Our laboratories fill bottles and feed vessels with buffers, media and ethanol solutions, partly by hand. We need a benchtop peristaltic pump that dispenses set doses and also runs continuously, 2,000 a year.

1. Pump at least 5 L/min of water with the largest tube and 40 mL/min or less with the smallest, against 1 bar, in both directions. Nothing may run through at rest.
2. Take thick-wall silicone pump tube: bores 4.8 to 9.6 mm, wall 2.4 mm. Only the tube may touch the liquid, and it comes out for autoclaving at 121 °C.
3. Tube changes need no tools and no threading. No control may need more than 50 N.
4. Our small-flow heads, which give 0.7 mL/min at 10 rpm, must fit the same drive. From their shaft axis, they have two M4 screws 35 mm to each side and 26.5 mm down, and two 10 mm locating holes, 6 mm deep, 27 mm to each side and 34.5 mm down. The shaft projects 11.55 mm behind the head, is 12 mm across, and ends in a tang 3.4 mm thick and 6.5 mm long.
5. Keep open the option of driving a second head from the front of the first.
6. Stand within 210 mm width, 460 mm depth and 210 mm height, head included. One person carries it in one hand: 7 kg at most.
7. Run on 230 V at 0 to 40 °C, to IP31. It is wiped with water and ethanol. A split tube must not wet the electrics.
8. Set and read flow and dose at the front; start and speed can also come from a remote cable.
9. Cost to make: €450 at most. A small instrument builder will make it, with €200,000 for all tooling and hand assembly at benches.

---

**What the tube decides**

Every tube in the brief has a 2.4 mm wall, so one pinch gap serves them all. Two walls are 4.8 mm; I aim for 0.8 of that, 3.84 mm, to shut the bore.

I set the top speed at 600 rpm, so 5 L/min needs 8.3 mL a turn. With rollers 20 mm across on a 26 mm radius, the track lies at about 39.6 mm and the middle of the largest tube at 32.4 mm. One turn sweeps 2π x 32.4 x 72.4 mm² = 14.7 mL. Each roller blocks roughly 20 mm of bore, or 1.45 mL. Three rollers leave about 10 mL, or 6 L/min. Four would leave 8.9 mL and 5.4 L/min, which is little reserve for a tube that refills slowly. Two would need a track of more than 180 degrees, which can't lift straight off the tube. So I take three, and a track of about 130 degrees. The next roller seals some 10 degrees before the last one lets go, and one always seals at rest.

I size for 1.5 bar. The liquid then takes 0.15 N/mm² x 10,000 mm³ / 2π = 240 N mm. The tube's own losses are larger and uncertain, so I ask for 1.5 N m at the shaft. At 600 rpm that is 94 W.

**A track that lifts off**

Threading is ruled out, so the track is the underside of a block that comes off upwards. The user lays the tube over the rollers, presses it into a fork at each side, sets the block on and swings a lever through 180 degrees. A hinged track would do too, but it would stay in the way of the hand. With the block off, the rollers lie open to the fingers, and the remote cable could start them. A switch must therefore cut the motor's current unless the block is on and locked; how it is to work with the small heads has to be worked out.

The lever turns a 10 mm cam shaft in the block. Its D-shaped ends are 5.9 mm wide when upright and pass a 6.35 mm mouth in a plate on each side. Turned, they go under hooks and draw the block down by about 5 mm. A land 0.15 mm under the cam's crest lets the block rise slightly at the end, so the lever stays shut by itself. The hooks slope by 30 degrees, which pushes the cam against one side of its channel and takes out the play.

I considered springs behind the track, which would follow variations in tube wall. They add parts and let the gap open under pressure. I use a fixed gap: the tube pushes the block up against the hooks, and four rubber cushions under its legs steady it. The track is cut 0.25 mm tighter than the target because the loaded lock gives by about that much. I estimate 210 N upwards on the block and 17 N at the lever, both still to be tested. For a 40 N hand load on the 5 mm lever, bending where it leaves the cam is 40 x 42.5 / 12.3 = 138 MPa, under the 190 MPa yield strength of stainless 303.

The block is moulded in PPS-GF40, stiff enough to hold a gap, and cored to walls of about 2.6 mm. One slide forms the whole track, so no seam or draft crosses the tube. The forks and lock plates are acetal, which slides well and springs back. Each fork has two spring fingers that click into notches 3 mm apart in height, the upper for thinner tubes. Pressure pulls the largest tube with 0.15 x 72.4 = 11 N; I estimate a fork's grip at 29 N.

**One housing, used twice**

Two clear polycarbonate halves hold the bearings, lock plates and forks, and show the tube at work. The cost limit and tooling budget make me shape them as one moulding: a peg on each enters a socket on the other. The same counterbores take the housing screws in front and the drive's dowels behind. Bearing seats are bored after moulding. Slots in the floor drain a split tube onto the bench.

The rotor is stainless. Two 3.04 mm flanges are pressed onto a turned shaft, and each roller runs on two 696 bearings. At 600 rpm a roller turns on its pin at 600 x 36 / 10 = 2,160 rpm. The shaft runs in two 6902 bearings. It ends in the tang of our small heads and has a slot in front for a second head.

**Drive behind, not beside**

The head is 129 mm wide over its fork tabs. Beside a 185 mm case it would make 314 mm, against 210 allowed. So it goes in front, with the motor in line behind it, and the display above.

I buy a brushless gear motor with Hall sensors, 5:1. A step motor would hold low speeds more simply, but normally draws current at rest. The Hall pulses also count the turns of a dose.

The head's loads must not pass through the plastic front. The motor bolts to a bent steel bracket, 4.76 mm thick. Four posts on it pass freely through the front and carry an aluminium plate with the M4 threads and two dowels, which stand 4.65 mm into the head and take its torque. A cast bracket would take one more die out of the tooling budget. A 50 N hand and the 8 N head, 100 mm in front of the foot's window, bend the 34 mm of steel beside it to at most 58 x 100 / 128 = 45 MPa.

Motor and head are located separately, so I put an Oldham disc between them: phosphor bronze, greased, with about 0.7 mm of float each way. The tang ends only 0.56 mm from the steel coupling's floor, so the coupling must be set with a gauge.

A foam gasket, squeezed from 3 to 2 mm, surrounds the openings between plate and front, and a groove in the plate lets liquid run down. Without a seal round the 12 mm shaft, a split tube could still wet the motor and the mains parts behind it. Only 11.55 - 6.5 = 5.05 mm of that shaft is round behind the head, and the tang's sharp edges would pass through a lip in the plate whenever a head is fitted. So the seal stays on the shaft: a V-ring turns with it, 0.4 mm behind the head, and its lip runs on the floor of a recess in the plate. The recess is 4.9 mm deep, which leaves the ring its working width of 4.5 mm. Its 3.4 mm body ends 3.8 mm behind the head, still on the round part. The recess drains into the groove. Each small head needs such a ring on its shaft too, so spare rings must come in the box, with a cap for pushing them over the tang; neither is in the model yet.

**Case and electrics**

Floor and rear panel are one bent 1.52 mm galvanised sheet, cut by laser, with no tool to buy. Bezel and cover are moulded in flame-retardant ABS with 3 mm walls; at 2,000 a year I expect their moulds to pay better than folding and painting. Vent slots are 2.2 mm wide, below the 2.5 mm IP3X probe. The cover's carrying recess falls to the rear, and an eave makes spills drip 12 to 14 mm behind the panel. The keypad is one foil, unbroken over its four switches.

The 24 V supply, display, encoder, rocker switch, inlet, fan, bearings, V-ring and standard screws are bought. Two boards are made to order.

**Order of assembly**

Rollers get their bearings and pins and are trapped between the flanges. Lock plates are staked and cushions stuck into the housings, which close round the rotor. The V-ring is pushed onto the shaft, with a thin cap over the tang's edges. The cam goes through the block, and the lever is pressed in. On the chassis go the populated bezel, supply, motor with bracket, driver board and rear sockets. After wiring and an earth test the cover closes. Then come disc, plate and gasket, the head on its two hand screws, and finally forks, tube and block.

**Check against the brief**

The model below doesn't have the block's switch yet, and it can't be released without it.

1. Flow: estimated at 6 L/min and, with the 4.8 mm bore at 10 rpm, 29 mL/min. Both, in either direction, the 1 bar and the seal at rest are to be tested. Without current only drag holds the rotor against the liquid's 160 N mm at 1 bar; if it creeps, the motor needs a brake. The fixed gap doesn't follow a thin tube wall, so the thinnest that still seals must be worked out.
2. Tubes: met for wall and bore: one gap suits the wall, and the largest tube flattens to some 20 mm on 33 mm rollers. Only the tube is wetted, and as silicone it stands 121 °C. The forks' grip on each size is to be tested.
3. No tools or threading: met. Forces: to be tested; the highest estimate is 38 N, to press the largest tube into a fork. That push lies 84 mm in front of the front feet, so tipping needs a test too. The 55 N pump stays down only if its centre of mass lies at least 38 x 84 / 55 = 58 mm behind them; this must be worked out, and the feet moved forward if it doesn't.
4. Small heads: the interface is met, with M4 threads at 35 and 26.5 mm and dowels at 27 and 34.5 mm, but the block's switch must still be made to let them run; steady running at 10 rpm is to be tested. The large head alone can't reach 0.7 mL/min.
5. Second head: the shaft has its slot. A second mounting plate is not designed, and both heads would share 1.5 N m.
6. Size: met, 189 x 414 x 185 mm without the tube, of 210 x 460 x 210 allowed. Mass: met, 5.6 kg of 7 as drawn. Carrying by the recess in one hand: to be tested.
7. 230 V: met by the supply (85 to 264 V). Temperature and IP31: to be tested. A split tube: V-ring, gasket and groove are there to keep the liquid out, and are to be tested. A small head fitted without its ring leaves the drive open to liquid, and how to prevent that must be worked out. The polycarbonate round the pressed bearings needs an ethanol test.
8. Front controls and rear socket: drawn and wired; the boards' circuits and the firmware must still be made.
9. Cost and tooling: not costed, which must be done before release. The shared housing, bent bracket and bought drive serve them.

design.py (build123d, millimetres) builds the pieces and their assembly, and ends with product, the parts list, where each made piece names the folder of its shop programs. Its other words: bodies: what moves as one, the first standing still; joins: how the copies of a body hold; joints: a tree, each at 0 in the pose drawn; after: joints that move first; holds_by: the pair that keeps a setting, or hand, or load; stops: copies that meet at the end of a range; followers: pushed along until they touch; springs: their two ends; order: each copy with the way it comes from, and how far; show: about six seconds of the product at work; comes_out: pulls right out; tube: a soft hose that may be pinched shut; limbs: a latch, tab or flap that bends as part of its piece; yearly: how many are made in a year; spec: the ratings, loads, sizes and flows of such a product; harnesses: wires and cables with their ends, holds and runs, cut to length. Part 1 of 3:

FILE: design.py
"""Benchtop dispensing peristaltic pump with a three-roller quick-load head."""
from functools import cache
from math import acos, cos, degrees, radians, sin, tan

from build123d import *


UP, DOWN = (Align.CENTER, Align.CENTER, Align.MIN), (Align.CENTER, Align.CENTER, Align.MAX)
CUT, SIDES = Mode.SUBTRACT, (-1, 1)
WALL, DRAFT, PCB = 3, 0.6, 1.6

# Case
FOOT_H, TOP_Z, LEDGE_Z, BACK_Y = 5, 185, 154, 268
CASE_HALF, BODY_HALF, BEZEL_STEP = 92.5, 89.5, 1.5
SEAM_LEAN, FACE_LEAN, BEZEL_TAPER, TOP_FALL, CORNER_R = 6, 10, 3, 3, 12
CHIN_Y, CHIN_Z, FACE_Y, KNEE_Z, BULGE_HALF, COVE_R = -27.5, 30, -40, 120, 50, 6
WING = [(289, 48), (279, FOOT_H)]
GRIP_Y, GRIP_Z, GRIP_HALF = 66, 165.5, 40.5
GRIP_DEPTH = 22  # finger pocket under the top
EAVE_HALF, EAVE_OUT, EAVE_FALL, EAVE_Z = 80, 14, 3, 146  # over the rear panel
COVER_SCREWS = [(20, 18), (256, 18), (257, 127)]
FOIL_T, FOIL_R, DISPLAY_FOIL, KEYPAD_FOIL, WINDOW = 0.3, 3, (89, 37), (43, 133), (77, 20)
PANE, FOIL_HOLE, FOIL_CUT = (82, 25, 1), 7.2, (20.4, 13.2, 1)
KNOB_AT, ROCKER_AT, ROCKER_CUT, KEY = (0, 47.5), (0, -42), (19.2, 13), (13.5, 14.5)
KEYS = [(x, y) for y in (6.5, -15) for x in (-8.6, 8.6)]
KEY_R, KEY_RISE, KEY_TRAVEL, KEY_SWITCH_H = 2, 0.4, 0.25, 9.5
TICKS, TICK_R, TICK, TICK_RISE = 12, 13, (2.2, 0.7), 0.2
PANEL_BOARD, PANEL_BOARD_Y, PANEL_BOARD_Z = (48, 96), 14.5, -9.5
PANEL_POSTS = [(x, y) for y in (-29.5, 22) for x in (-15, 15)]
POST_HOLE = (1.7, 5.6)  # pilot for the panel screws
LCD_Z, LCD_POSTS = -10.7, [(x, y) for y in (-17, 17) for x in (-40, 40)]

# Head: x across, y up, z along the shaft from the middle of the tube
HEAD_X, AXIS_Z = -31.5, 60
HEAD_HALF, HEAD_LOW, HEAD_R, HEAD_DEEP, HEAD_IN, LEDGE = 56, 45, 67, 33, 23, 17
GUIDE_X, GROOVE_X, GROOVE_W, FORK_HALF, FORK_T = 62, 57.7, 3.4, 16.5, 2.8
NOTCH_X, NOTCH_Y, NOTCH_R, NOTCH_PITCH, NOTCHES, NUB_R = FORK_HALF - 1.25, 11, 1.9, 3, 2, 1.8
FORK_LOW, FORK_FOOT, FORK_BRIDGE, FORK_SLOT, FORK_THROAT, THROAT_Y = -FORK_HALF - 1, 0.3, 4.2, 8.4, 6.6, 8.5
FINGER_T, FINGER_SLIT, FINGER_ROOT = 2, 1, 2.5  # behind the guide's lips
FINGER_IN = FINGER_T + FINGER_SLIT / 2  # from the fork's flank to the middle of the slit
FORK_TAB, FORK_TAB_AT = (5.4, 3, 5.5), (10.2, 15)
THUMB_SCREWS, THUMB_L, THUMB_HEAD = [(s * 35, -26.5) for s in SIDES], 71.5, (9, 11)
THUMB_SLOT, THUMB_THREAD = (1.2, 2), 12
HEAD_SCREWS, SCREW_SINK = [(s * 27, -34.5) for s in SIDES], 6
DOWEL_D, DOWEL_L, DRAINS, DRAIN = 10, 12, (-12, 12), (10, 3)
SEAT_X, SEAT_Y, SEAT_Z, RIB_LOW, PADS, PAD = 48.5, 2.5, 10, -20, [(s * 47.5, 22) for s in SIDES], (12, 4.6)
CUSHION, CUSHION_R, CUSHION_T, CUSHION_SQUEEZE = (5, 12), 1, 2, 0.5
CUSHION_Y = SEAT_Y - CUSHION_T + CUSHION_SQUEEZE
BLOCK_HALF, BLOCK_DEEP, BLOCK_LOW = 52, HEAD_IN - 0.3, 12
BLOCK_WALL, CAM_BORE, LEG_T, LEG_KNEE, ARCH_Y = 2.6, 10.1, 3.2, 7.5, 8.5
CAM_Y, CAM_D, CAM_L, CAM_FLAT, CAM_END, LOCK_TOP = 52, 10, 59, 1, 4, 10.5
CAM_R, CAM_NOSE, HOOK_SLOPE, LOCK_T, LOCK_RIB, LOCK_PLAY = 4.9, 1.5, 30, 4, 2, 0.1
POCKET_R, LOCK_RELIEF, LOCK_SHOULDER, GATE_FLAT = 1.2, 0.3, 7.5, 0.6
OVER_CENTRE = 0.15  # the cam's land lies so far under its crest
LOCK_GIVE = 0.25  # play and stretch of the loaded lock
LEVER_D, LEVER_L, LEVER_TAIL, LEVER_SEAT, HANDLE_D, HANDLE_L, LEVER_SLOT = 5, 51.5, 4, 9, 7, 11.5, 5.4
TUBE_BORE, TUBE_WALL = 9.6, 2.4  # pump tube, trade size 36
TUBE_D, TUBE_BEND, TUBE_FALL, TRACK_END = TUBE_BORE + 2 * TUBE_WALL, 20, 18, 25
TUBE_DENT = 3.5  # bent and drawn taut, the tube flattens so far on the top roller before the block meets it
ROLLERS, ROLLER_R, ROLLER_D, ROLLER_L, ROLLER_BORE = 3, 26, 20, 33, 13
TRACK_R = ROLLER_R + ROLLER_D / 2 + 0.8 * 2 * TUBE_WALL - LOCK_GIVE
TUBE_TOP = ROLLER_R + ROLLER_D / 2 + TUBE_D - TUBE_DENT
MAIN_BEARING, ROLLER_BEARING = (15, 19.2, 28, 7), (6, 8.9, 15, 5)  # 6902 and 696: bore, inner ring, outside, width
PRESS, RELIEF, END_FLOAT = 0.03, (0.6, 0.4), 0.1
FLANGE_FIT, BEARING_FIT, PIN_FIT, SEAT_R = 0.04, 0.01, 0.02, MAIN_BEARING[2] / 2 - 0.04
FLANGE_D, FLANGE_T, FLANGE_BORE, FLANGE_PILOT, FLANGE_Z = 70, 3.04, 18, 17.6, ROLLER_L / 2 + 0.6
PIN_D, PIN_L, PIN_SPAN, COLLAR_D, COLLAR_L = 5, 43, 2 * FLANGE_Z - END_FLOAT, 7.94, ROLLER_L - 2 * ROLLER_BEARING[3] - END_FLOAT
SHAFT_D, BEARING_Z, SHAFT_END, STACK_SLOT, SLOT_ANGLE = 21, 24, 32.25, (5, 7), 42
STUB_D, STUB_L, TANG_T, TANG_L = 12, 12.3, 3.4, 6.5  # the drive's head coupling

# Drive
PLATE, PLATE_Y, PLATE_T, PLATE_R, PLATE_BORE, PLATE_DRAIN = (86, 79), -4.5, 6.35, 15, 15, (6.35, 1.5)  # mounting plate between drive and head
GASKET, GASKET_W, GASKET_R, GASKET_T, PLATE_GAP, BEZEL_BORE = (PLATE[0], 50), 5, 10, 3, 2, 26  # between plate and bezel
PLATE_SINK = 9.4  # for ISO 10642 M4
SEAL_GAP, SEAL_W, SEAL_BODY, SEAL_SEAT = 0.4, 4.5, (18, 3.4), 22  # V-ring: gap to the head, width as fitted, body, and its recess in the plate
PLATE_SCREWS, POST_L, POST_HOLE_D = [(x, y) for y in (-13, 13) for x in (-32, 32)], 35, 10
MOTOR_D, MOTOR_L, MOTOR_PILOT, MOTOR_SHAFT, MOTOR_FLAT, MOTOR_END = 57, 115, 32, 12, 5, 32  # face of a 56 mm planetary gearbox
MOTOR_SCREWS = [(22 * cos(radians(a)), 22 * sin(radians(a))) for a in range(45, 360, 90)]  # M5
COUPLING_D, COUPLING_L, COUPLING_BORE_L, DOG_W, DOG_H, DOG_GAP = 22, 23, 16, 5, 5, 13.6
SLIDER_T, SLIDER_SLOT, SLIDER_WAIST, SLIDER_R, SLIDER_PLAY, SLIDER_LEAD = 4.76, 15.5, 9.6, 1.6, 0.08, 0.6  # Oldham disc, which floats 0.7 each way
COUPLING_Z = MOTOR_END - COUPLING_BORE_L
BRACKET_T, BRACKET_HALF, BRACKET_TOP, BRACKET_FOOT, FOOT_WINDOW = 4.76, 39, 30, 106, (44, 64)
MOTOR_Y, FOOT_SCREWS = FACE_Y - PLATE_GAP + POST_L + BRACKET_T, [(x, z) for x in (-18, 18) for z in (-12, -94)]
WINDOW_Z = (FOOT_SCREWS[0][1] + FOOT_SCREWS[1][1]) / 2
SHEET = 1.52  # chassis
BEND, FLOOR_Z = 2 * SHEET, FOOT_H + SHEET
FLOOR_HALF, SIDE_FLANGE = 88.9, (11, BACK_Y - BEND, 23)  # from y, to y, height
BACK_HALF, BACK_H, BACK_FLANGE = 87.75, 145.5, (32, 150, 21)  # from z, to z, depth
SILL_HALF, SILL_H, FLOOR_Y, FLOOR_EARS = FLOOR_HALF - BEND, 25, 1, (7, 9.5)  # they close the corners; the ears run from y, to y
FRONT_FLANGES, FRONT_H = [(-74, 10, -22), (21, 81, -12)], 27  # from x, to x, y
BEZEL_SCREWS = [(x, y, 25) for a, b, y in FRONT_FLANGES for x in (a + 6, b - 5)]
CLINCH_HOLE, BEZEL_HOLE, PANEL_HOLE, DRIVER_HOLE = 5.4, 3.4, 2.4, 3.2
FEET = [(s * 64, y) for s in SIDES for y in (3, 215)]  # the front pair stands close to the head, which the hand presses on
SUPPLY_AT, SUPPLY_HOLES = (35, 184.5), [(x, y) for x in (-38.5, 38.5) for y in (-58.5, 58.5)]  # its screws may enter 2 deep
DRIVER_AT, DRIVER_BOARD, STANDOFF_H = (-51, 187), (66, 136), 8
DRIVER_HOLES = [(x, y) for x in (-28.5, 28.5) for y in (-63.5, 63.5)]
FAN_AT, INLET_AT, EARTH_AT, REMOTE_AT = (46, 112), (-64, 100), (-31, 68), (56, 52)  # rear panel seen from behind
FAN_SCREWS, INLET_CUT, REMOTE_CUT, REMOTE_SCREWS = [(x, y) for x in (-25, 25) for y in (-25, 25)], (27.5, 32), (18.4, 10), (-12.5, 12.5)
VENT_W, FAN_SLOTS = 2.2, [(y, round(2 * (28 ** 2 - y * y) ** 0.5)) for y in range(-24, 25, 4)]  # they stop a 2.5 probe
EARTH_WASHERS, EARTH_RINGS, EARTH_NUTS, WASHER_T = (0, 5.3), (0.5, 4.5), (1.3, 5.8), 0.5  # along the stud: the inlet's earth lies first, under a nut of its own
FLOOR_SLOTS = [(y, 40) for y in range(25, 82, 4)]


def seam_y(z):
    return (z - FOOT_H) * tan(radians(SEAM_LEAN))


def face_y(z, y0=CHIN_Y, z0=FOOT_H):
    return y0 + (z - z0) * tan(radians(FACE_LEAN))


def facing(x, y, z, lean=0):
    """A plane that looks at the user, with x to the right and y up."""
    return Plane((x, y, z), (1, 0, 0), (0, -cos(radians(lean)), sin(radians(lean))))


def flank(s, half, y, lean, taper):
    """A side plane that leans in towards the top and widens towards the rear."""
    return Plane((half, y, FOOT_H), z_dir=(s, -tan(radians(taper)), tan(radians(lean))))


HEAD = facing(HEAD_X, FACE_Y - PLATE_GAP - PLATE_T - HEAD_DEEP, AXIS_Z)
MOUNT, MOTOR = facing(HEAD_X, FACE_Y - PLATE_GAP, AXIS_Z), facing(HEAD_X, MOTOR_Y, AXIS_Z)
SEAM = facing(0, 0, FOOT_H, SEAM_LEAN)
KEYPAD = facing(52.3, face_y(87), 87, FACE_LEAN)
DISPLAY = facing(HEAD_X, face_y(145, FACE_Y, KNEE_Z), 145, FACE_LEAN)
BACK = Plane((0, BACK_Y, 0), (-1, 0, 0), (0, 1, 0))
COVER_SEATS = [Plane((s * (CASE_HALF - 0.1 - (z - FOOT_H) * tan(radians(DRAFT))), y, z), z_dir=(s, 0, 0)) for s in SIDES for y, z in COVER_SCREWS]
BOARD_POSTS = [Plane(plane.location * Pos(*p, z)) for plane, posts, z in ((DISPLAY, LCD_POSTS, LCD_Z), (KEYPAD, PANEL_POSTS, PANEL_BOARD_Z)) for p in posts]
ROLLER_AT = [(-ROLLER_R * sin(radians(a)), ROLLER_R * cos(radians(a))) for a in range(0, 360, 360 // ROLLERS)]
BEND_AT = Vector(TRACK_R - TUBE_D / 2 + TUBE_BEND, 0).rotate(Axis.Z, TRACK_END)  # the tube's reverse bend


def flank_edges(body):
    """The edges round a body's two side faces, without those at the floor and at the rear."""
    faces, rear = body.faces().sort_by(Axis.X), body.bounding_box().max.Y
    return [e for f in (faces[0], faces[-1]) for e in f.edges() if e.center().Z > 12 and e.center().Y < rear - 14]


def drafted(sketch, amount, angle=DRAFT):
    """An extrusion that narrows as it leaves its sketch, and whose faces stay planes and cones."""
    face = sketch.face()
    way = Vector(0, 0, amount)
    prism = Solid.extrude(face, way)
    return prism.draft([f for f in prism.faces() if abs(f.normal_at().Z) < 0.5], Plane(face.center(), z_dir=way), angle)


def round_top(body, radius):
    return body.fillet(radius, body.edges().group_by(Axis.Z)[-1])


# ---------------------------------------------------------------- case
def case_block(profile, corner, radius, flanks, edge):
    """A side profile with one rounded corner, between two side planes."""
    with BuildPart() as block:
        with BuildSketch(Plane.YZ) as side:
            Polygon(*profile, align=None)
            fillet(side.vertices().sort_by_distance(profile[corner])[0], radius)
        extrude(amount=100, both=True)
        for plane in flanks:
            split(bisect_by=plane, keep=Keep.BOTTOM)
        if edge:
            fillet(flank_edges(block.part), edge)
    return block.part


def brow(inset, drop, y0, z0):
    """Where a leaning face meets the bezel's falling top, and that top's far end."""
    fall, z = tan(radians(TOP_FALL)), TOP_Z - BEZEL_STEP - drop - inset
    y = face_y(z, y0, z0) + inset
    low = z - (seam_y(TOP_Z) - y) * fall
    return [(50, low + (50 - y) * fall), (face_y(low, y0, z0) + inset, low)]


@cache
def bezel_body(i):
    """The bezel's outside (i = 0) or its room (i = WALL)."""
    lean = DRAFT + BEZEL_TAPER * tan(radians(SEAM_LEAN))
    base = [*brow(i, 0, CHIN_Y, FOOT_H), (face_y(FOOT_H + 0.5 + i) + i, FOOT_H + 0.5 + i), (50, FOOT_H - 0.5 + i)]
    bulge = [*brow(i, 0.4, FACE_Y, KNEE_Z), (FACE_Y + i, KNEE_Z), (FACE_Y + i, CHIN_Z), (CHIN_Y + 2 + i, 7 + i), (50, 6 + i)]
    with BuildPart() as body:
        add(case_block(base, 1, CORNER_R - i, [], 0))
        add(case_block(bulge, 1, CORNER_R - i, [flank(s, HEAD_X + s * (BULGE_HALF - i), FACE_Y, 0, 1.5 if s < 0 else 5) for s in SIDES], 0 if i else 3))
        fillet(body.edges(Select.NEW), COVE_R)
        for s in SIDES:
            split(bisect_by=flank(s, s * (BODY_HALF - BEZEL_STEP - i), 0, lean, BEZEL_TAPER), keep=Keep.BOTTOM)
        if not i:
            fillet(flank_edges(body.part), 2.5)
        split(bisect_by=SEAM.offset(-i), keep=Keep.TOP)
    return body.part


@cache
def bezel_skin():
    with BuildPart() as skin:
        add(bezel_body(0))
        for plane, (w, h) in ((DISPLAY, DISPLAY_FOIL), (KEYPAD, KEYPAD_FOIL)):  # recesses for the foils
            with BuildSketch(plane.offset(-FOIL_T)):
                RectangleRounded(w + 0.4, h + 0.4, FOIL_R + 0.2)
            extrude(amount=1, taper=-15, mode=CUT)
        with BuildSketch(DISPLAY.offset(-FOIL_T - PANE[2])):  # rebate for the pane
            RectangleRounded(PANE[0] + 0.4, PANE[1] + 0.4, 1.2)
        extrude(amount=2, taper=-15, mode=CUT)
    return skin.part


@cache
def bezel_lip():
    """It tucks under the cover's front edge."""
    with BuildPart() as lip:
        with BuildSketch(SEAM):
            for inset, mode in ((WALL + 0.2, Mode.ADD), (WALL + 1.4, CUT)):
                half, high = BODY_HALF - inset, TOP_Z - FOOT_H - inset
                Trapezoid(2 * half, high / cos(radians(SEAM_LEAN)), 90 - DRAFT, align=(Align.CENTER, Align.MIN), mode=mode)
            Rectangle(200, 12, mode=CUT)
        extrude(amount=2.5, dir=(0, 1, 0))
    return lip.part


def make_bezel():
    with BuildPart() as bezel:
        add(bezel_skin())
        add(bezel_body(WALL), mode=CUT)
        add(bezel_lip())
        with BuildSketch(Plane.XY):  # the chassis floor runs in here
            (left, _, y0), (step, _, y1) = FRONT_FLANGES
            Polygon((left - 1, 1), (left - 0.5, y0 - 0.3), (step - 10.5, y0 - 0.3), (step - 10, y1 - 0.3), (81.5, y1 - 0.3), (82, 1), align=None)
        extrude(amount=FOOT_H + WALL + 1.5, mode=CUT)
        for seat in BOARD_POSTS:  # they stand along the mould's pull, and their ends lean with the boards
            with BuildPart():
                with Locations(facing(*seat.origin + Vector(0, 1, 0.45))):
                    Cone(2.3, 2.45, 9.5, align=UP)
                split(bisect_by=seat)
        with Locations(*BOARD_POSTS):
            Cylinder(POST_HOLE[0] / 2, POST_HOLE[1], align=UP, mode=CUT)
        for x, y, z in BEZEL_SCREWS:  # chassis bosses, which end inside the sloping chin
            with BuildPart():
                with Locations(facing(x, y, z)):
                    Cone(3, 3.2, 15 if x < 15 else 10.5, align=UP)
                    Cylinder(1.15, 8.8, align=UP, mode=CUT)
                split(bisect_by=facing(0, FACE_Y + WALL / 2, CHIN_Z, -32), keep=Keep.BOTTOM)
        with BuildSketch(DISPLAY.offset(-(WALL + FOIL_T) / 2)):
            RectangleRounded(WINDOW[0] + 0.6, WINDOW[1] + 0.6, 2)
        with BuildSketch(KEYPAD.offset(-(WALL + FOIL_T) / 2)):
            with Locations(KNOB_AT):
                Circle(3.8)
            with Locations(ROCKER_AT):
                Rectangle(ROCKER_CUT[0], ROCKER_CUT[1] + 0.3)
            with Locations(*KEYS):
                RectangleRounded(KEY[0] + 1.4, KEY[1] + 2, 1)
        extrude(amount=1.8, dir=(0, 1, 0), both=True, mode=CUT)
        with BuildSketch(KEYPAD.offset(-2.3)), Locations(ROCKER_AT):  # thinned for the rocker's snaps
            Rectangle(ROCKER_CUT[0] + 4, 9)
        extrude(amount=1, dir=(0, 1, 0), mode=CUT)
        with BuildSketch(MOUNT.offset(-PLATE_GAP)):  # the coupling and the bracket's posts come through
            Circle(BEZEL_BORE / 2)
            with Locations(*PLATE_SCREWS):
                Circle(POST_HOLE_D / 2)
        extrude(amount=-WALL, taper=-1, mode=CUT)
    return bezel.part


@cache
def cover_body(i, wing=tuple(WING)):
    """The cover's outside (i = 0) or its room (i = WALL), which is open in front, below and behind."""
    low, ledge, top = FOOT_H - i, LEDGE_Z - i, TOP_Z - i
    rear = [(300, low), (300, ledge)] if i else [*wing[::-1], (BACK_Y, ledge)]
    panels = [(seam_y(ledge) + 3 + i, ledge), (seam_y(low) + 3 + i, low), *rear]
    hood = [(241 - 0.6 * i, top), (seam_y(top) - i, top), (seam_y(low) - i, low), (260 - i, low), (258 - i, LEDGE_Z - 4)]
    with BuildPart() as body:
        add(case_block(panels, 0, CORNER_R - i, [flank(s, s * (CASE_HALF - i), 0, DRAFT, 0) for s in SIDES], 0 if i else 2))
        with BuildPart() as upper:
            add(case_block(hood, 0, 9 - i, [flank(s, s * (BODY_HALF - i), 20, DRAFT, -DRAFT) for s in SIDES], 0))
            if not i:
                fillet([e for e in flank_edges(upper.part) if e.center().Z > LEDGE_Z], 2)
    return body.part


@cache
def grip_channel(grow):
    """The carrying recess: it widens and falls to the rear, so that spills run off."""
    with BuildPart() as channel:
        with BuildSketch(Plane.XZ.offset(GRIP_DEPTH + grow - GRIP_Y)) as section:
            with Locations((0, GRIP_Z - grow)):
                Polygon(*[(s * (GRIP_HALF + grow + dx), z) for s, dx, z in ((-1, 0, 0), (1, 0, 0), (1, 3, 26), (-1, 3, 26))], align=None)
            fillet(section.vertices().group_by(Axis.Y)[0], 2 + grow)
        extrude(amount=-220, taper=-1)
        if not grow:  # the lip that the fingers lift by
            with BuildSketch(Plane((0, GRIP_Y, TOP_Z - 3.5)).rotated((1, 0, 0))):
                with Locations((0, -10)):
                    Rectangle(110, 36)
                RectangleRounded(2 * GRIP_HALF + 8.6, 30, 7, align=(Align.CENTER, Align.MIN), mode=CUT)
            extrude(amount=12, dir=(0, -0.1, 1), mode=CUT)
    return channel.part


def screw_sink():
    with BuildPart() as sink:
        Cylinder(4.2, 3, align=UP)
        Cone(2.2, 4.2, 2, align=DOWN)
        Cylinder(2.2, WALL, align=DOWN)
    return sink.part


def eave():
    """It laps the rear panel's top edge, and lets spills drip off well behind the sockets and the fan."""
    drop = EAVE_Z - LEDGE_Z
    with BuildPart() as roof:
        with BuildSketch(Plane.YZ), Locations((BACK_Y, LEDGE_Z)):
            Polygon((-1, 0), (0, 0), (EAVE_OUT, -EAVE_FALL), (EAVE_OUT + 0.1, drop), (EAVE_OUT - 2, drop), (EAVE_OUT - 2.2, -EAVE_FALL - 2.4), (0, -WALL), (-1, -WALL), align=None)
        extrude(amount=EAVE_HALF + 8, both=True)
        for s in SIDES:
            split(bisect_by=Plane((s * EAVE_HALF, BACK_Y + EAVE_OUT, LEDGE_Z), z_dir=(s, 0.4, 0.03)), keep=Keep.BOTTOM)
        with BuildSketch(Plane.XY.offset(EAVE_Z)), Locations((0, BACK_Y + 1.4)):
            Rectangle(2 * EAVE_HALF + 8, 1.6)
        extrude(amount=-drop - 2, taper=-1)
    return roof.part


def make_cover():
    with BuildPart() as cover:
        add(cover_body(0))
        with BuildPart(mode=CUT):
            add(cover_body(WALL))
            add(grip_channel(WALL), mode=CUT)
        add(grip_channel(0), mode=CUT)
        top = cover.faces().filter_by(Plane.XY).sort_by(Axis.Z)[-1]
        fillet([e for e in top.edges() if abs(e.center().X) < GRIP_HALF + 10 and e.center().Y > GRIP_Y - 5], 1.2)
        add(eave())
        with Locations(*COVER_SEATS):
            add(screw_sink(), mode=CUT)
    return cover.part


def flange(length, height, t=SHEET):
    """A bend and its leg: the outer corner lies along x, the sheet comes from -y and the leg stands along z."""
    with BuildPart() as leg:
        with BuildSketch(Plane.YZ):
            with Locations((-2 * t, 2 * t)):  # the inner radius is one thickness
                Circle(2 * t)
                Circle(t, mode=CUT)
                Rectangle(2 * t, 2 * t, align=(Align.MIN, Align.MAX), mode=Mode.INTERSECT)
            with Locations((0, 2 * t)):
                Rectangle(t, height - 2 * t, align=(Align.MAX, Align.MIN))
        extrude(amount=length / 2, both=True)
    return leg.part


def shifted(at, points):
    return [(at[0] + x, at[1] + y) for x, y in points]


FLOOR_SIDE = [(SILL_HALF, FLOOR_Y), (SILL_HALF, FLOOR_EARS[0]), *[(FLOOR_HALF, y) for y in FLOOR_EARS], (SILL_HALF, FLOOR_EARS[1]), (SILL_HALF, BACK_Y - BEND)]
FLOOR_OUTLINE = [*FLOOR_SIDE, *[(-x, y) for x, y in FLOOR_SIDE[::-1]],
                 (FRONT_FLANGES[0][0], FLOOR_Y), *[(x, FRONT_FLANGES[0][2] + BEND) for x in FRONT_FLANGES[0][:2]], (FRONT_FLANGES[0][1], -11.5),
                 (FRONT_FLANGES[1][0] - 2, -11.5), (FRONT_FLANGES[1][0] - 2, -7), (FRONT_FLANGES[1][0], -7),
                 *[(x, FRONT_FLANGES[1][2] + BEND) for x in FRONT_FLANGES[1][:2]], (FRONT_FLANGES[1][1], FLOOR_Y)]
FLOOR_HOLES = {4.5: [(HEAD_X + x, MOTOR_Y - z) for x, z in FOOT_SCREWS], 3.4: shifted(SUPPLY_AT, SUPPLY_HOLES), 4.2: shifted(DRIVER_AT, DRIVER_HOLES)}
BACK_HOLES = {5.2: shifted(FAN_AT, FAN_SCREWS), 4: [EARTH_AT], 3.2: shifted(REMOTE_AT, [(x, 0) for x in REMOTE_SCREWS])}


def make_chassis():
    (y0, y1, side_h), (z0, z1, tab) = SIDE_FLANGE, BACK_FLANGE
    with BuildPart() as chassis:
        with BuildSketch(Plane.XY.offset(FOOT_H)):
            Polygon(*FLOOR_OUTLINE, align=None)
            for d, places in FLOOR_HOLES.items():
                with Locations(*places):
                    Circle(d / 2, mode=CUT)
            for y, length in FLOOR_SLOTS:  # air comes in under the motor
                with Locations((HEAD_X, y)):
                    SlotOverall(length, VENT_W, mode=CUT)
        extrude(amount=SHEET)
        with Locations((0, BACK_Y, FOOT_H)):
            add(flange(2 * (BACK_HALF - BEND), BACK_H))
            add(flange(2 * SILL_HALF, SILL_H))
        for s in SIDES:
            with Locations(Location((s * FLOOR_HALF, (y0 + y1) / 2, FOOT_H), -90 * s)):
                add(flange(y1 - y0, side_h))
            with Locations(Plane((s * BACK_HALF, BACK_Y, (z0 + z1) / 2), (0, 0, -s), (0, -1, 0))):
                add(flange(z1 - z0, tab))
        for a, b, y in FRONT_FLANGES:
            with Locations(Location(((a + b) / 2, y, FOOT_H), 180)):
                add(flange(b - a, FRONT_H))
        with Locations(*COVER_SEATS):  # for the clinch nuts
            Hole(CLINCH_HOLE / 2, 7)
        with Locations(*[facing(*p) for p in BEZEL_SCREWS]):
            Hole(BEZEL_HOLE / 2, 3)
        with BuildSketch(BACK):
            for d, places in BACK_HOLES.items():
                with Locations(*places):
                    Circle(d / 2)
            for at, size in ((INLET_AT, INLET_CUT), (REMOTE_AT, REMOTE_CUT)):
                with Locations(at):
                    RectangleRounded(*size, 1)
            for y, length in FAN_SLOTS:
                with Locations(*shifted(FAN_AT, [(0, y)])):
                    SlotOverall(length, VENT_W)
        extrude(amount=-SHEET, mode=CUT)
    return chassis.part


def make_display_foil():
    with BuildPart() as foil:
        with BuildSketch():
            RectangleRounded(*DISPLAY_FOIL, FOIL_R)
            RectangleRounded(*WINDOW, 2, mode=CUT)
        extrude(amount=FOIL_T)
    return foil.part


def make_display_pane():
    with BuildPart() as pane:
        with BuildSketch():
            RectangleRounded(*PANE[:2], 1)
        extrude(amount=PANE[2])
    return pane.part


def embossing():
    """The keys, and the dial's ticks."""
    with BuildPart() as raised:
        with BuildSketch(), Locations(*KEYS):
            RectangleRounded(*KEY, KEY_R)
        extrude(amount=KEY_RISE, taper=45)
        with BuildSketch(), Locations(KNOB_AT), PolarLocations(TICK_R, TICKS):
            Rectangle(*TICK)
        extrude(amount=TICK_RISE, taper=45)
    return raised.part


def make_keypad_foil():
    """One unbroken overlay, which wipes clean."""
    with BuildPart() as foil:
        with BuildSketch():
            RectangleRounded(*KEYPAD_FOIL, FOIL_R)
            with Locations(KNOB_AT):
                Circle(FOIL_HOLE / 2, mode=CUT)
            with Locations(ROCKER_AT):
                RectangleRounded(*FOIL_CUT, mode=CUT)
        extrude(amount=FOIL_T)
        add(Pos(Z=FOIL_T) * embossing())
        add(embossing(), mode=CUT)
    return foil.part


def make_panel_board():
    with BuildPart() as board:
        with BuildSketch():
            with Locations((0, PANEL_BOARD_Y)):
                Rectangle(*PANEL_BOARD)
            with Locations(*PANEL_POSTS):
                Circle(PANEL_HOLE / 2, mode=CUT)
            with Locations(KNOB_AT), Locations((-5.6, 0.25), (5.6, 0.25)):  # the encoder's lugs
                SlotOverall(2.8, 1.5, rotation=90, mode=CUT)
        extrude(amount=PCB)
    return board.part


def make_driver_board():
    with BuildPart() as board:
        with BuildSketch():
            Rectangle(*DRIVER_BOARD)
            with Locations(*DRIVER_HOLES):
                Circle(DRIVER_HOLE / 2, mode=CUT)
        extrude(amount=PCB)
    return board.part


# ---------------------------------------------------------------- drive
def bracket_face(low):
    """The upright's outline and plain holes, about the motor's axis."""
    with BuildSketch() as face:
        with Locations((0, BRACKET_TOP)):
            Rectangle(2 * BRACKET_HALF, BRACKET_TOP - low, align=(Align.CENTER, Align.MAX))
        fillet(face.vertices().group_by(Axis.Y)[-1], 10)
        Circle(MOTOR_PILOT / 2 + 0.12, mode=CUT)
        with Locations(*MOTOR_SCREWS):
            Circle(2.75, mode=CUT)
    return face.sketch


def make_motor_bracket():
    """Origin: the motor's face; z towards the head."""
    t, low = BRACKET_T, FLOOR_Z - AXIS_Z
    with BuildPart() as bracket:
        extrude(bracket_face(low + 2 * t), t)
        with Locations(Plane((0, low, t), (-1, 0, 0), (0, 0, -1)).rotated((0, 0, 180))):
            add(flange(2 * BRACKET_HALF, BRACKET_FOOT, t))
        with BuildSketch(Plane((0, low, WINDOW_Z), (1, 0, 0), (0, 1, 0))):  # over the air inlet
            RectangleRounded(*FOOT_WINDOW, 3)
        extrude(amount=t, mode=CUT)
        with Locations(*PLATE_SCREWS, *[Plane((x, low, z), z_dir=(0, 1, 0)) for x, z in FOOT_SCREWS]):  # M4
            Cylinder(2, t, align=UP, mode=CUT)
    return bracket.part


def make_coupling():
    with BuildPart() as coupling:
        Cylinder(COUPLING_D / 2, COUPLING_L, align=UP)
        chamfer(coupling.edges().filter_by(GeomType.CIRCLE), 0.4)
        Cylinder(MOTOR_SHAFT / 2, COUPLING_BORE_L, align=UP, mode=CUT)
        with Locations((0, 0, COUPLING_L)):
            Box(COUPLING_D, DOG_GAP, DOG_H, align=DOWN, mode=CUT)  # two dogs are left standing
            with GridLocations(COUPLING_D + DOG_W, 0, 2, 1):
                Box(COUPLING_D, COUPLING_D, DOG_H, align=DOWN, mode=CUT)
        with Locations(Plane((0, 0, COUPLING_BORE_L / 2), z_dir=(0, 1, 0))):  # M5 set screw
            Cylinder(2.5, COUPLING_D, align=UP, mode=CUT)
    return coupling.part


def make_coupling_disc():
    """It slides one way on the coupling's dogs and the other way on the head's tang."""
    with BuildPart() as disc:
        with BuildSketch():
            Circle(COUPLING_D / 2)
            RectangleRounded(SLIDER_SLOT, TANG_T + SLIDER_PLAY, SLIDER_R, mode=CUT)
            with GridLocations(0, COUPLING_D + SLIDER_WAIST, 1, 2):
                RectangleRounded(DOG_W + SLIDER_PLAY, COUPLING_D, SLIDER_R, mode=CUT)
        extrude(amount=SLIDER_T)
        chamfer(disc.faces().sort_by(Axis.Z)[-1].inner_wires().edges(), SLIDER_LEAD)  # lead-in for the tang
    return disc.part


def plate_outline():
    with BuildSketch() as outline:
        with Locations((0, PLATE_Y)):
            RectangleRounded(*PLATE, PLATE_R)
        Circle(PLATE_BORE / 2, mode=CUT)
    return outline.sketch


def make_mounting_plate():
    with BuildPart() as plate:
        extrude(plate_outline(), PLATE_T)
        with Locations(*THUMB_SCREWS):
            Hole(2)
        with Locations(*HEAD_SCREWS):  # dowels, which centre the head and take its torque
            Hole((DOWEL_D - PIN_FIT) / 2)
        with Locations((0, 0, PLATE_T)):
            Box(PLATE_DRAIN[0], PLATE[1], PLATE_DRAIN[1], align=(Align.CENTER, Align.MAX, Align.MAX), mode=CUT)  # what gets behind the head runs off here
            Cylinder(SEAL_SEAT / 2, SEAL_GAP + SEAL_W, align=DOWN, mode=CUT)  # the V-ring's lip runs on its floor
            with Locations(*PLATE_SCREWS):
                CounterSinkHole(2.25, PLATE_SINK / 2, counter_sink_angle=90)
    return plate.part


def make_plate_gasket():
    with BuildPart() as gasket:
        with BuildSketch():
            RectangleRounded(*GASKET, GASKET_R)
            offset(amount=-GASKET_W, mode=CUT)
        extrude(amount=GASKET_T)
    return gasket.part


# ---------------------------------------------------------------- head
def head_outline(inset):
    with BuildSketch() as outline:
        Polygon((2 - HEAD_HALF, -HEAD_LOW), (HEAD_HALF - 2, -HEAD_LOW), (HEAD_HALF, 30), (27, 70), (-27, 70), (-HEAD_HALF, 30), align=None)
        fillet(outline.vertices().group_by(Axis.Y)[0], 23)
        Circle(HEAD_R, mode=Mode.INTERSECT)
        if inset:
            offset(amount=-inset)
    return outline.sketch


def dish_outline(grow):
    """The sunk middle of a housing's face, which passes the lock pocket and the screws."""
    with BuildSketch() as dish:
        Circle(44)
        with Locations((0, -11)):
            Rectangle(100, 40, align=(Align.CENTER, Align.MAX), mode=CUT)
        Circle(31.5)
        with Locations((0, CAM_Y)):
            Circle(15.5, mode=CUT)
        fillet([v for v in dish.vertices() if abs(v.Y) > 1], 5)
        if grow:
            offset(amount=grow)
    return dish.sketch


def lock_outline(grow=0):
    with BuildSketch() as outline:
        Polygon((0, -21), (13.5, LOCK_TOP), (-13.5, LOCK_TOP), align=None)
        fillet(outline.vertices().sort_by(Axis.Y)[0], 8.3)
        fillet(outline.vertices().group_by(Axis.Y)[-1], 2)
        if grow:
            offset(amount=grow)
    return outline.sketch


def both_sides(*half):
    """The outline through these points and their mirror images about y."""
    with BuildSketch() as outline:
        Polygon(*half, *[(-x, y) for x, y in half[::-1]], align=None)
    return outline.sketch


def u_shape(half, low):
    """A U that stands open at the top."""
    with BuildSketch() as u:
        with Locations((0, low)):
            RectangleRounded(2 * half, 80, half - 0.01, align=(Align.CENTER, Align.MIN))
    return u.sketch


def side_view(x):
    return Plane((x, 0, 0), (0, 0, -1), (1, 0, 0))


@cache
def housing_skin():
    with BuildPart() as skin:
        add(drafted(head_outline(0), HEAD_DEEP))
        fillet(skin.edges().group_by(Axis.Z)[-1], 2.5)
        add(drafted(Pos(Z=HEAD_DEEP) * dish_outline(0), HEAD_IN + WALL - HEAD_DEEP, 20), mode=CUT)
        with BuildPart() as hub:
            with Locations((0, 0, HEAD_IN + WALL)):
                Cone(19, 17, HEAD_DEEP - HEAD_IN - WALL, align=UP)
            fillet(hub.edges().sort_by(Axis.Z)[-1], 2)
        with BuildPart() as guides:
            with BuildSketch(side_view(HEAD_HALF - WALL), side_view(-GUIDE_X)):
                add(u_shape(FORK_HALF + WALL, FORK_LOW - WALL))
            extrude(amount=GUIDE_X - HEAD_HALF + WALL)
            split(bisect_by=Plane.XY)
            split(bisect_by=Plane((0, LEDGE, 0), z_dir=(0, -1, -tan(radians(1)))))
            for s in SIDES:
                split(bisect_by=Plane((s * GUIDE_X, 0, 0), z_dir=(-s, 0, -tan(radians(1)))))
    return skin.part


def housing_blank():
    """One moulding serves in front and behind: the peg of each enters the socket of the other."""
    floor, rib = HEAD_DEEP - WALL, HEAD_DEEP - WALL - HEAD_IN
    with BuildPart() as housing:
        add(housing_skin())
        with BuildPart(mode=CUT):
            add(drafted(head_outline(WALL), floor))
            add(drafted(Pos(Z=floor) * dish_outline(2), -rib, 20), mode=CUT)
        with BuildSketch(Plane.YZ):  # the opening for the block
            Polygon((LEDGE, 0), (80, 0), (80, HEAD_IN), (LEDGE - HEAD_IN * tan(radians(1)), HEAD_IN), align=None)
        extrude(amount=GUIDE_X, both=True, mode=CUT)
        add(drafted(both_sides((BLOCK_HALF, LEDGE - 4.5), (BLOCK_HALF + 3, LEDGE + 1)), HEAD_IN), mode=CUT)  # lead-in for the block's legs
        with BuildPart():  # the ledges under the block's legs, and their ribs
            with BuildSketch(mode=Mode.PRIVATE) as seat, Locations((SEAT_X - CUSHION[0] / 2, CUSHION_Y)):
                Rectangle(7.5, 2.2, align=(Align.MIN, Align.MAX))
                Rectangle(2, CUSHION_Y - RIB_LOW, align=(Align.MIN, Align.MAX))
            add(drafted(seat.sketch, floor + 0.2, -DRAFT))
            split(bisect_by=Plane.XY.offset(SEAT_Z))
            split(bisect_by=Plane((0, CUSHION_Y - 4, SEAT_Z), z_dir=(0, 0.8, 1)))
            mirror(about=Plane.YZ)
        with BuildSketch(Plane.XY.offset(HEAD_IN)):  # walls of the lock pocket, and pads that guide the block's faces
            with Locations((0, CAM_Y)):
                add(lock_outline(2))
            with Locations(*PADS):
                SlotOverall(*PAD, rotation=90)
                SlotOverall(PAD[0] - 2.6, PAD[1] - 2.6, rotation=90, mode=CUT)
            add(head_outline(1), mode=Mode.INTERSECT)
        extrude(amount=rib + 0.2, taper=-1)
        add(round_top(extrude(Pos(0, CAM_Y, floor) * lock_outline(-0.04), -3, mode=Mode.PRIVATE), POCKET_R), mode=CUT)  # its rim carries the lock's pull
        add(drafted(Pos(0, CAM_Y, floor - 3) * lock_outline(0.1), 3 - rib, -1), mode=CUT)
        mouth = both_sides((CAM_D / 2 + 0.3, CAM_Y + LOCK_TOP - 3), (CAM_D / 2 + 1.3, HEAD_R + 1))  # the cam's way in
        add(round_top(drafted(Pos(Z=floor) * mouth, -rib, -DRAFT), POCKET_R), mode=CUT)
        with BuildSketch(), Locations(*[(x, -HEAD_LOW) for x in DRAINS]):  # a split tube drains here
            Rectangle(DRAIN[0], 3 * WALL)
        extrude(amount=DRAIN[1], taper=5, mode=CUT)
        with Locations(*THUMB_SCREWS):
            Cone(4.6, 4.9, floor, align=UP)
        with Locations(*HEAD_SCREWS):
            Cone(4.8, 5.1, floor, align=UP)
            with Locations((0, 0, floor + 0.2)):
                Cone(7.6, 7.7, SCREW_SINK - 0.3, align=DOWN)
        with BuildSketch():  # webs between the posts
            for a, b in zip(THUMB_SCREWS, HEAD_SCREWS):
                SlotCenterPoint((Vector(a) + Vector(b)) / 2, a, 3)
        extrude(amount=floor, taper=-DRAFT)
        with Locations((0, 0, HEAD_DEEP)):
            with Locations(*HEAD_SCREWS):
                Cone(DOWEL_D / 2 + 0.06, DOWEL_D / 2 + 0.12, SCREW_SINK, align=DOWN, mode=CUT)  # for the screws in front, and the drive's dowels behind
                Cone(2.92, 3.05, SCREW_SINK + 9, align=DOWN, mode=CUT)  # M5 inserts go in from outside, so that the screws clamp both halves
            Hole(8.5)
        with Locations(*HEAD_SCREWS):
            Cone(2.9, 2.7, HEAD_DEEP - SCREW_SINK - 9, align=UP, mode=CUT)
        Cylinder(SEAT_R, BEARING_Z + MAIN_BEARING[3] + END_FLOAT, align=UP, mode=CUT)
        with Locations((0, 0, HEAD_IN)):  # lead-in
            Cone(SEAT_R + 0.6, SEAT_R, 1, align=UP, mode=CUT)
        Cylinder(12, BEARING_Z + MAIN_BEARING[3] + 0.4, align=UP, mode=CUT)
        with BuildPart(mode=CUT):  # the forks' grooves; the upper notch is for the thinner tubes
            with BuildSketch(side_view(GROOVE_X)):
                add(u_shape(FORK_HALF + 0.2, FORK_LOW - FORK_FOOT))
                with Locations(*[(-NOTCH_X, NOTCH_Y + k * NOTCH_PITCH) for k in range(NOTCHES)]):
                    Circle(NOTCH_R)
            extrude(amount=GROOVE_W, both=True)
            for s in SIDES:
                split(bisect_by=Plane((GROOVE_X + s * GROOVE_W / 2, 0, 0), z_dir=(-s, 0, -tan(radians(DRAFT)))))
            extrude(side_view(GROOVE_X) * u_shape(FORK_HALF - 3, 1 - FORK_HALF), 8)
            extrude(side_view(GROOVE_X) * u_shape(9, -11), -8)
            mirror(about=Plane.YZ)
        with Locations(THUMB_SCREWS[0]):  # peg
            Cylinder(3.5, 1.5, align=DOWN)
        with Locations(THUMB_SCREWS[1]):  # socket
            Cylinder(3.6, 1.8, align=UP, mode=CUT)
        with Locations((0, 0, HEAD_DEEP)), Locations(*THUMB_SCREWS):
            Cone(2.55, 2.2, HEAD_DEEP + 1.5, align=DOWN, mode=CUT)
    return housing.part


def make_head_housing():
    """A hot punch pushes two lugs from the pocket's walls down over the lock plate."""
    with BuildPart() as housing:
        add(housing_blank())
        with Locations(*[Location((s * 10.3, CAM_Y + 3, HEAD_DEEP - WALL - LOCK_T - 0.8), -23 * s) for s in SIDES]):
            Box(1.6, 3, 0.8, align=UP)
            Box(0.7, 3, 4, align=DOWN, mode=CUT)
    return housing.part


def make_lock_plate():
    """Its hook draws the cam down; the rib behind it guides the cam shaft's round part."""
    half, neck, land, top = CAM_D / 2 + LOCK_PLAY, -CAM_FLAT - 0.25, CAM_R - OVER_CENTRE, LOCK_TOP - LOCK_RELIEF
    under = lambda x: (x, land / cos(radians(HOOK_SLOPE)) + x * tan(radians(HOOK_SLOPE)))
    with BuildSketch() as horseshoe:
        add(lock_outline())
        add(u_shape(half, -half - 0.3), mode=CUT)
        add(both_sides((half, LOCK_TOP - 2.5), (half + 0.8, LOCK_TOP)), mode=CUT)
        add(both_sides((LOCK_SHOULDER - LOCK_RELIEF, top), (LOCK_SHOULDER, LOCK_TOP)), mode=CUT)  # its shoulders bear on the pocket's rim, clear of the free ends
        split(bisect_by=Plane.ZX.offset(lock_outline().bounding_box().min.Y + GATE_FLAT))  # room for the gate's vestige
    with BuildSketch() as hooked:
        Polygon(under(-half - 1), under(neck), (neck, LOCK_TOP - 3.5), (neck - 2.5, top), (-half - 1, top), align=None)
        fillet(hooked.vertices().group_by(Axis.X)[-1], 0.8)
        add(horseshoe.sketch)
        fillet(hooked.vertices().sort_by_distance(under(-half))[0], 1)
    with BuildSketch() as rib:
        add(horseshoe.sketch)
        add(u_shape(half + LOCK_RIB, -half - LOCK_RIB), mode=Mode.INTERSECT)
    with BuildPart() as plate:
        add(drafted(hooked.sketch, LOCK_T))
        add(round_top(extrude(lock_outline(0.02), LOCK_T, mode=Mode.PRIVATE), POCKET_R + 0.2), mode=Mode.INTERSECT)
        add(drafted(rib.sketch, HEAD_IN + LOCK_T + WALL - HEAD_DEEP))
    return plate.part


def make_rear_lock_plate():
    return mirror(make_lock_plate(), Plane.XY)


def make_block_cushion():
    """Four of them hold the locked block up against its cam without play, and take its rocking."""
    with BuildPart() as cushion:
        with BuildSketch():
            RectangleRounded(*CUSHION, CUSHION_R)
        extrude(amount=CUSHION_T)
    return cushion.part


def block_outline():
    with BuildSketch() as outline:
        Polygon((-BLOCK_HALF, BLOCK_LOW), (BLOCK_HALF, BLOCK_LOW), (BLOCK_HALF, 29.5), (25, 70), (-25, 70), (-BLOCK_HALF, 29.5), align=None)
        Circle(HEAD_R - 0.5, mode=Mode.INTERSECT)
        Circle(TRACK_R - 0.3, mode=CUT)
        Polygon((-44, BLOCK_LOW - 2), (44, BLOCK_LOW - 2), (34, BLOCK_LOW + 6), (-34, BLOCK_LOW + 6), align=None, mode=CUT)
        fillet([v for v in outline.vertices() if abs(v.X) < 45 and v.Y < 20], 5)  # lead-outs of the track
    return outline.sketch


@cache
def lever_slot():
    with BuildPart() as slot:
        with BuildSketch(side_view(0)), Locations((0, CAM_Y - LEVER_D / 2)):
            Polygon((-LEVER_SLOT / 2, 0), (LEVER_SLOT / 2, 0), (LEVER_SLOT / 2 + 0.7, 60), (-LEVER_SLOT / 2 - 0.7, 60), align=None)
        extrude(amount=45, both=True)
    return slot.part


@cache
def tube_arch():
    """The way through the block's legs, which keeps the tube down in its clamps."""
    with BuildPart() as arch:
        with BuildSketch(side_view(0)) as section:
            add(both_sides((SEAT_Z - 0.5, 0), (SEAT_Z - 2.5, ARCH_Y)))
            fillet(section.vertices().group_by(Axis.Y)[-1], 5)
        extrude(amount=BLOCK_HALF + 2, both=True)
    return arch.part

def make_compression_block():
    with BuildPart() as block:
        with BuildSketch(mode=Mode.PRIVATE) as leg:  # it finds the housing's side wall and stands on a cushion
            outside = [(SEAT_X + LEG_T / 2, SEAT_Y), (BLOCK_HALF, LEG_KNEE), (BLOCK_HALF, BLOCK_LOW + 1)]
            Polygon(*outside, *[(x - LEG_T, y) for x, y in outside[::-1]], align=None)
        add(drafted(leg.sketch, BLOCK_DEEP))
        split(bisect_by=Plane((0, LEG_KNEE - 1, BLOCK_DEEP), z_dir=(0, 0.4, -1)))
        mirror(about=Plane.YZ)
        add(tube_arch(), mode=CUT)
        add(drafted(block_outline(), BLOCK_DEEP))
        with BuildSketch(), Locations(*[(s * (BLOCK_HALF - 0.2), 18.6 + 2 * k) for s in SIDES for k in range(6)]):  # grip ribs
            Circle(0.9)
        extrude(amount=BLOCK_DEEP, taper=DRAFT)
        with BuildSketch(mode=Mode.PRIVATE) as cores:  # cored out from both faces
            add(block_outline())
            offset(amount=-BLOCK_WALL)
            Rectangle(BLOCK_WALL - 0.6, 140, mode=CUT)
            with Locations((0, CAM_Y)):
                Circle(CAM_D / 2 + BLOCK_WALL - 0.2, mode=CUT)
        step = LEVER_SLOT / 2 + BLOCK_WALL
        for core in cores.sketch.faces():
            add(drafted(Pos(Z=BLOCK_DEEP) * core, step - BLOCK_DEEP), mode=CUT)
            add(drafted(Pos(Z=BLOCK_DEEP) * core, BLOCK_WALL / 2 - BLOCK_DEEP).split(Plane((0, CAM_Y - step, 0), z_dir=(0, -1, 0.02))), mode=CUT)
        mirror(about=Plane.XY)
        Hole(TRACK_R)  # one slide forms the track, without draft or seam
        add(lever_slot(), mode=CUT)
        with Locations((0, CAM_Y)):
            Hole(CAM_BORE / 2)
    return block.part


def cam_section():
    """As it stands when shut: the land has passed under the hook, and the crest keeps it there."""
    with BuildSketch() as cam:
        Circle(CAM_R)
        split(bisect_by=Plane.YZ.offset(CAM_FLAT), keep=Keep.BOTTOM)
        fillet(cam.vertices().group_by(Axis.X)[-1], CAM_NOSE)
        split(bisect_by=Plane.YZ.rotated((0, 0, 90 + HOOK_SLOPE)).offset(CAM_R - OVER_CENTRE), keep=Keep.BOTTOM)
    return cam.sketch


def make_cam_shaft():
    with BuildPart() as cam:
        Cylinder(CAM_D / 2, CAM_L)
        chamfer(cam.edges().filter_by(GeomType.CIRCLE), 0.3)
        with BuildSketch(Plane.XY.offset(CAM_L / 2 - CAM_END), Plane.XY.offset(-CAM_L / 2)):
            Circle(CAM_D)
            add(cam_section(), mode=CUT)
        extrude(amount=CAM_END, mode=CUT)
        Cylinder(LEVER_D / 2, CAM_D, rotation=(0, 90, 0), mode=CUT)
    return cam.part


def make_lever():
    """Origin: the cam's axis."""
    with BuildPart() as lever:
        with Locations((0, 0, LEVER_L)):
            Cylinder(HANDLE_D / 2, HANDLE_L, align=DOWN)
            Cylinder(LEVER_D / 2, LEVER_L, align=DOWN)
        with Locations((0, 0, -LEVER_TAIL)):
            Cylinder((LEVER_D + PRESS) / 2, LEVER_SEAT, align=UP)  # knurled seat, drawn plain
        rims = lever.edges().filter_by(GeomType.CIRCLE).sort_by(Axis.Z)
        chamfer([rims[0], rims[-1]], 0.6)
    return lever.part


def make_tube_clamp():
    """Its slot flattens the tube under a narrower throat. A finger in each flank springs into the guide's notches, and the tube presses it home."""
    top, throat = LEDGE + 0.6, FORK_THROAT / 2
    with BuildPart() as fork:
        with BuildSketch() as outline:
            add(u_shape(FORK_HALF, FORK_LOW))
            Rectangle(40, 2 * top, mode=Mode.INTERSECT)
            with BuildSketch(mode=CUT) as slot:
                add(both_sides((throat - 0.2, FORK_LOW + FORK_BRIDGE), (FORK_SLOT / 2, THROAT_Y - 2), (throat, THROAT_Y), (throat, THROAT_Y + 1.5), (TUBE_D / 2 - 0.4, top)))
                fillet(slot.vertices().group_by(Axis.Y)[0], throat - 0.1)
                fillet(slot.vertices().filter_by_position(Axis.Y, 0, top - 1), 1.5)
            fillet(outline.vertices().group_by(Axis.Y)[-1], 2)
            with Locations(*[(s * (NOTCH_X + NOTCH_R - NUB_R), NOTCH_Y) for s in SIDES], (0, FORK_LOW - FORK_FOOT + NUB_R)):  # two nubs and a foot
                Circle(NUB_R)
            for x in (s * (FORK_HALF - FINGER_IN) for s in SIDES):
                SlotCenterPoint((x, top), (x, FINGER_ROOT), FINGER_SLIT, mode=CUT)
        extrude(amount=FORK_T / 2, both=True)
        with BuildSketch(Plane.XY.offset(FORK_T / 2)), Locations(*[(s * FORK_TAB_AT[0], FORK_TAB_AT[1]) for s in SIDES]):  # finger tabs
            RectangleRounded(*FORK_TAB[:2], 1)
        extrude(amount=FORK_TAB[2], taper=1)
    return fork.part


def make_rotor_shaft():
    with BuildPart() as shaft:
        Cylinder(SHAFT_D / 2, 2 * FLANGE_Z)
        Cylinder(FLANGE_PILOT / 2, 2 * BEARING_Z)  # a flange turns freely here until it has found the roller pins
        Cylinder((MAIN_BEARING[0] + BEARING_FIT) / 2, 2 * SHAFT_END)
        Cylinder(STUB_D / 2, SHAFT_END + STUB_L, align=DOWN)
        chamfer([g.sort_by(SortBy.RADIUS)[-1] for g in shaft.edges().filter_by(GeomType.CIRCLE).group_by(Axis.Z)], 0.3)
        Cylinder((FLANGE_BORE + FLANGE_FIT) / 2, 2 * (FLANGE_Z + FLANGE_T))  # knurled seats, drawn plain
        for d, z in ((FLANGE_BORE, FLANGE_Z), (MAIN_BEARING[0], BEARING_Z)):  # reliefs at the shoulders
            with Locations((0, 0, z), (0, 0, -z - RELIEF[0])):
                add(make_ring(d - RELIEF[1], d + 1, RELIEF[0]), mode=CUT)
        with Locations((0, 0, SHAFT_END)):  # for the tang of a second head, which stands on a second mounting plate
            Box(SHAFT_D, *STACK_SLOT, align=DOWN, mode=CUT)
        with Locations(*[(0, s * (TANG_T + STUB_D) / 2, -SHAFT_END - STUB_L) for s in SIDES]):
            Box(STUB_D, STUB_D, TANG_L, align=UP, mode=CUT)
    return shaft.part


def make_rotor_flange():
    with BuildPart() as disc:
        Cylinder(FLANGE_D / 2, FLANGE_T, align=UP)
        Hole(FLANGE_BORE / 2)
        with Locations(*ROLLER_AT):
            Hole(PIN_D / 2)
    return disc.part


def make_roller_pin():
    """The bearings slip onto it, one each side of the collar; its ends are pressed into the flanges."""
    with BuildPart() as pin:
        Cylinder((PIN_D + PIN_FIT) / 2, PIN_L)
        chamfer(pin.edges().filter_by(GeomType.CIRCLE), 0.5)
        Cylinder((ROLLER_BEARING[0] - BEARING_FIT) / 2, PIN_SPAN)
        Cylinder(COLLAR_D / 2, COLLAR_L)
    return pin.part


def make_roller():
    with BuildPart() as roller:
        Cylinder(ROLLER_D / 2, ROLLER_L)
        chamfer(roller.edges().filter_by(GeomType.CIRCLE), 0.4)
        Hole(ROLLER_BORE / 2)
        with Locations(*[(0, 0, s * ROLLER_L / 2) for s in SIDES]):
            Cylinder((ROLLER_BEARING[2] - BEARING_FIT) / 2, 2 * ROLLER_BEARING[3], mode=CUT)
    return roller.part


def make_mounting_screw():
    with BuildPart() as screw:
        Cylinder(THUMB_HEAD[0] / 2, THUMB_HEAD[1], align=UP)
        Cylinder(2, THUMB_L, align=DOWN)
        rims = screw.edges().filter_by(GeomType.CIRCLE).sort_by(Axis.Z)
        chamfer([rims[0], rims[-1]], 0.5)
        with Locations((0, 0, THUMB_HEAD[1])):
            Box(THUMB_HEAD[0], *THUMB_SLOT, align=DOWN, mode=CUT)
            with PolarLocations(THUMB_HEAD[0] / 2, 24, 7.5):  # straight knurl
                Box(0.25, 0.25, 2 * THUMB_HEAD[1], rotation=(0, 0, 45), mode=CUT)
    return screw.part


def make_tube():
    """As it is laid taut over the rollers and down to the bench, in the head's frame. Its arch is the spring under the block."""
    # drawn round throughout, so roller, track and clamps stand as far into it as they flatten it
    flip = lambda v: Vector(-v.X, v.Y, v.Z)
    arch_at = Vector(0, TUBE_TOP - TUBE_D / 2 - TUBE_BEND)
    span = BEND_AT - arch_at
    spoke = span.normalized().rotate(Axis.Z, degrees(acos(2 * TUBE_BEND / span.length))) * TUBE_BEND
    arch, on = arch_at + spoke, BEND_AT - spoke
    way = Vector(1, 0).rotate(Axis.Z, -TUBE_FALL)
    off = BEND_AT + way.rotate(Axis.Z, -90) * TUBE_BEND
    out = off + way * 26
    with BuildPart() as tube:
        with BuildLine() as path:
            Spline((-156, -33, 0), (-108, -20, 0), flip(out), tangents=((1, 0.15, 0), -flip(way)))
            Line(flip(out), flip(off))
            RadiusArc(flip(off), flip(on), -TUBE_BEND)
            Line(flip(on), flip(arch))
            RadiusArc(flip(arch), arch, TUBE_BEND)
            Line(arch, on)
            RadiusArc(on, off, -TUBE_BEND)
            Line(off, out)
            Spline(out, (140, -30, 0), (226, -48, 4), (302, TUBE_D / 2 - AXIS_Z, 19), tangents=(way, (1, 0, 0.25)))
        with BuildSketch(Plane((-156, -33, 0), z_dir=(1, 0.15, 0))):
            Circle(TUBE_D / 2)
            Circle(TUBE_BORE / 2, mode=CUT)
        sweep(path=path.wire())
    return tube.part


# ---------------------------------------------------------------- bought parts
def make_ring(bore, outside, width, align=UP):
    with BuildPart() as ring:
        Cylinder(outside / 2, width, align=align)
        Hole(bore / 2)
    return ring.part


def make_bearing(size):
    """Inner and outer ring; the shields lie a little under the faces."""
    bore, inner, outside, width = size
    with BuildPart() as outer:
        add(make_ring(inner + 0.2, outside, width))
        with Locations((0, 0, 0), (0, 0, width)):
            Cylinder((outside - inner + bore) / 2, 0.6, mode=CUT)
    return make_ring(bore, inner, width), outer.part
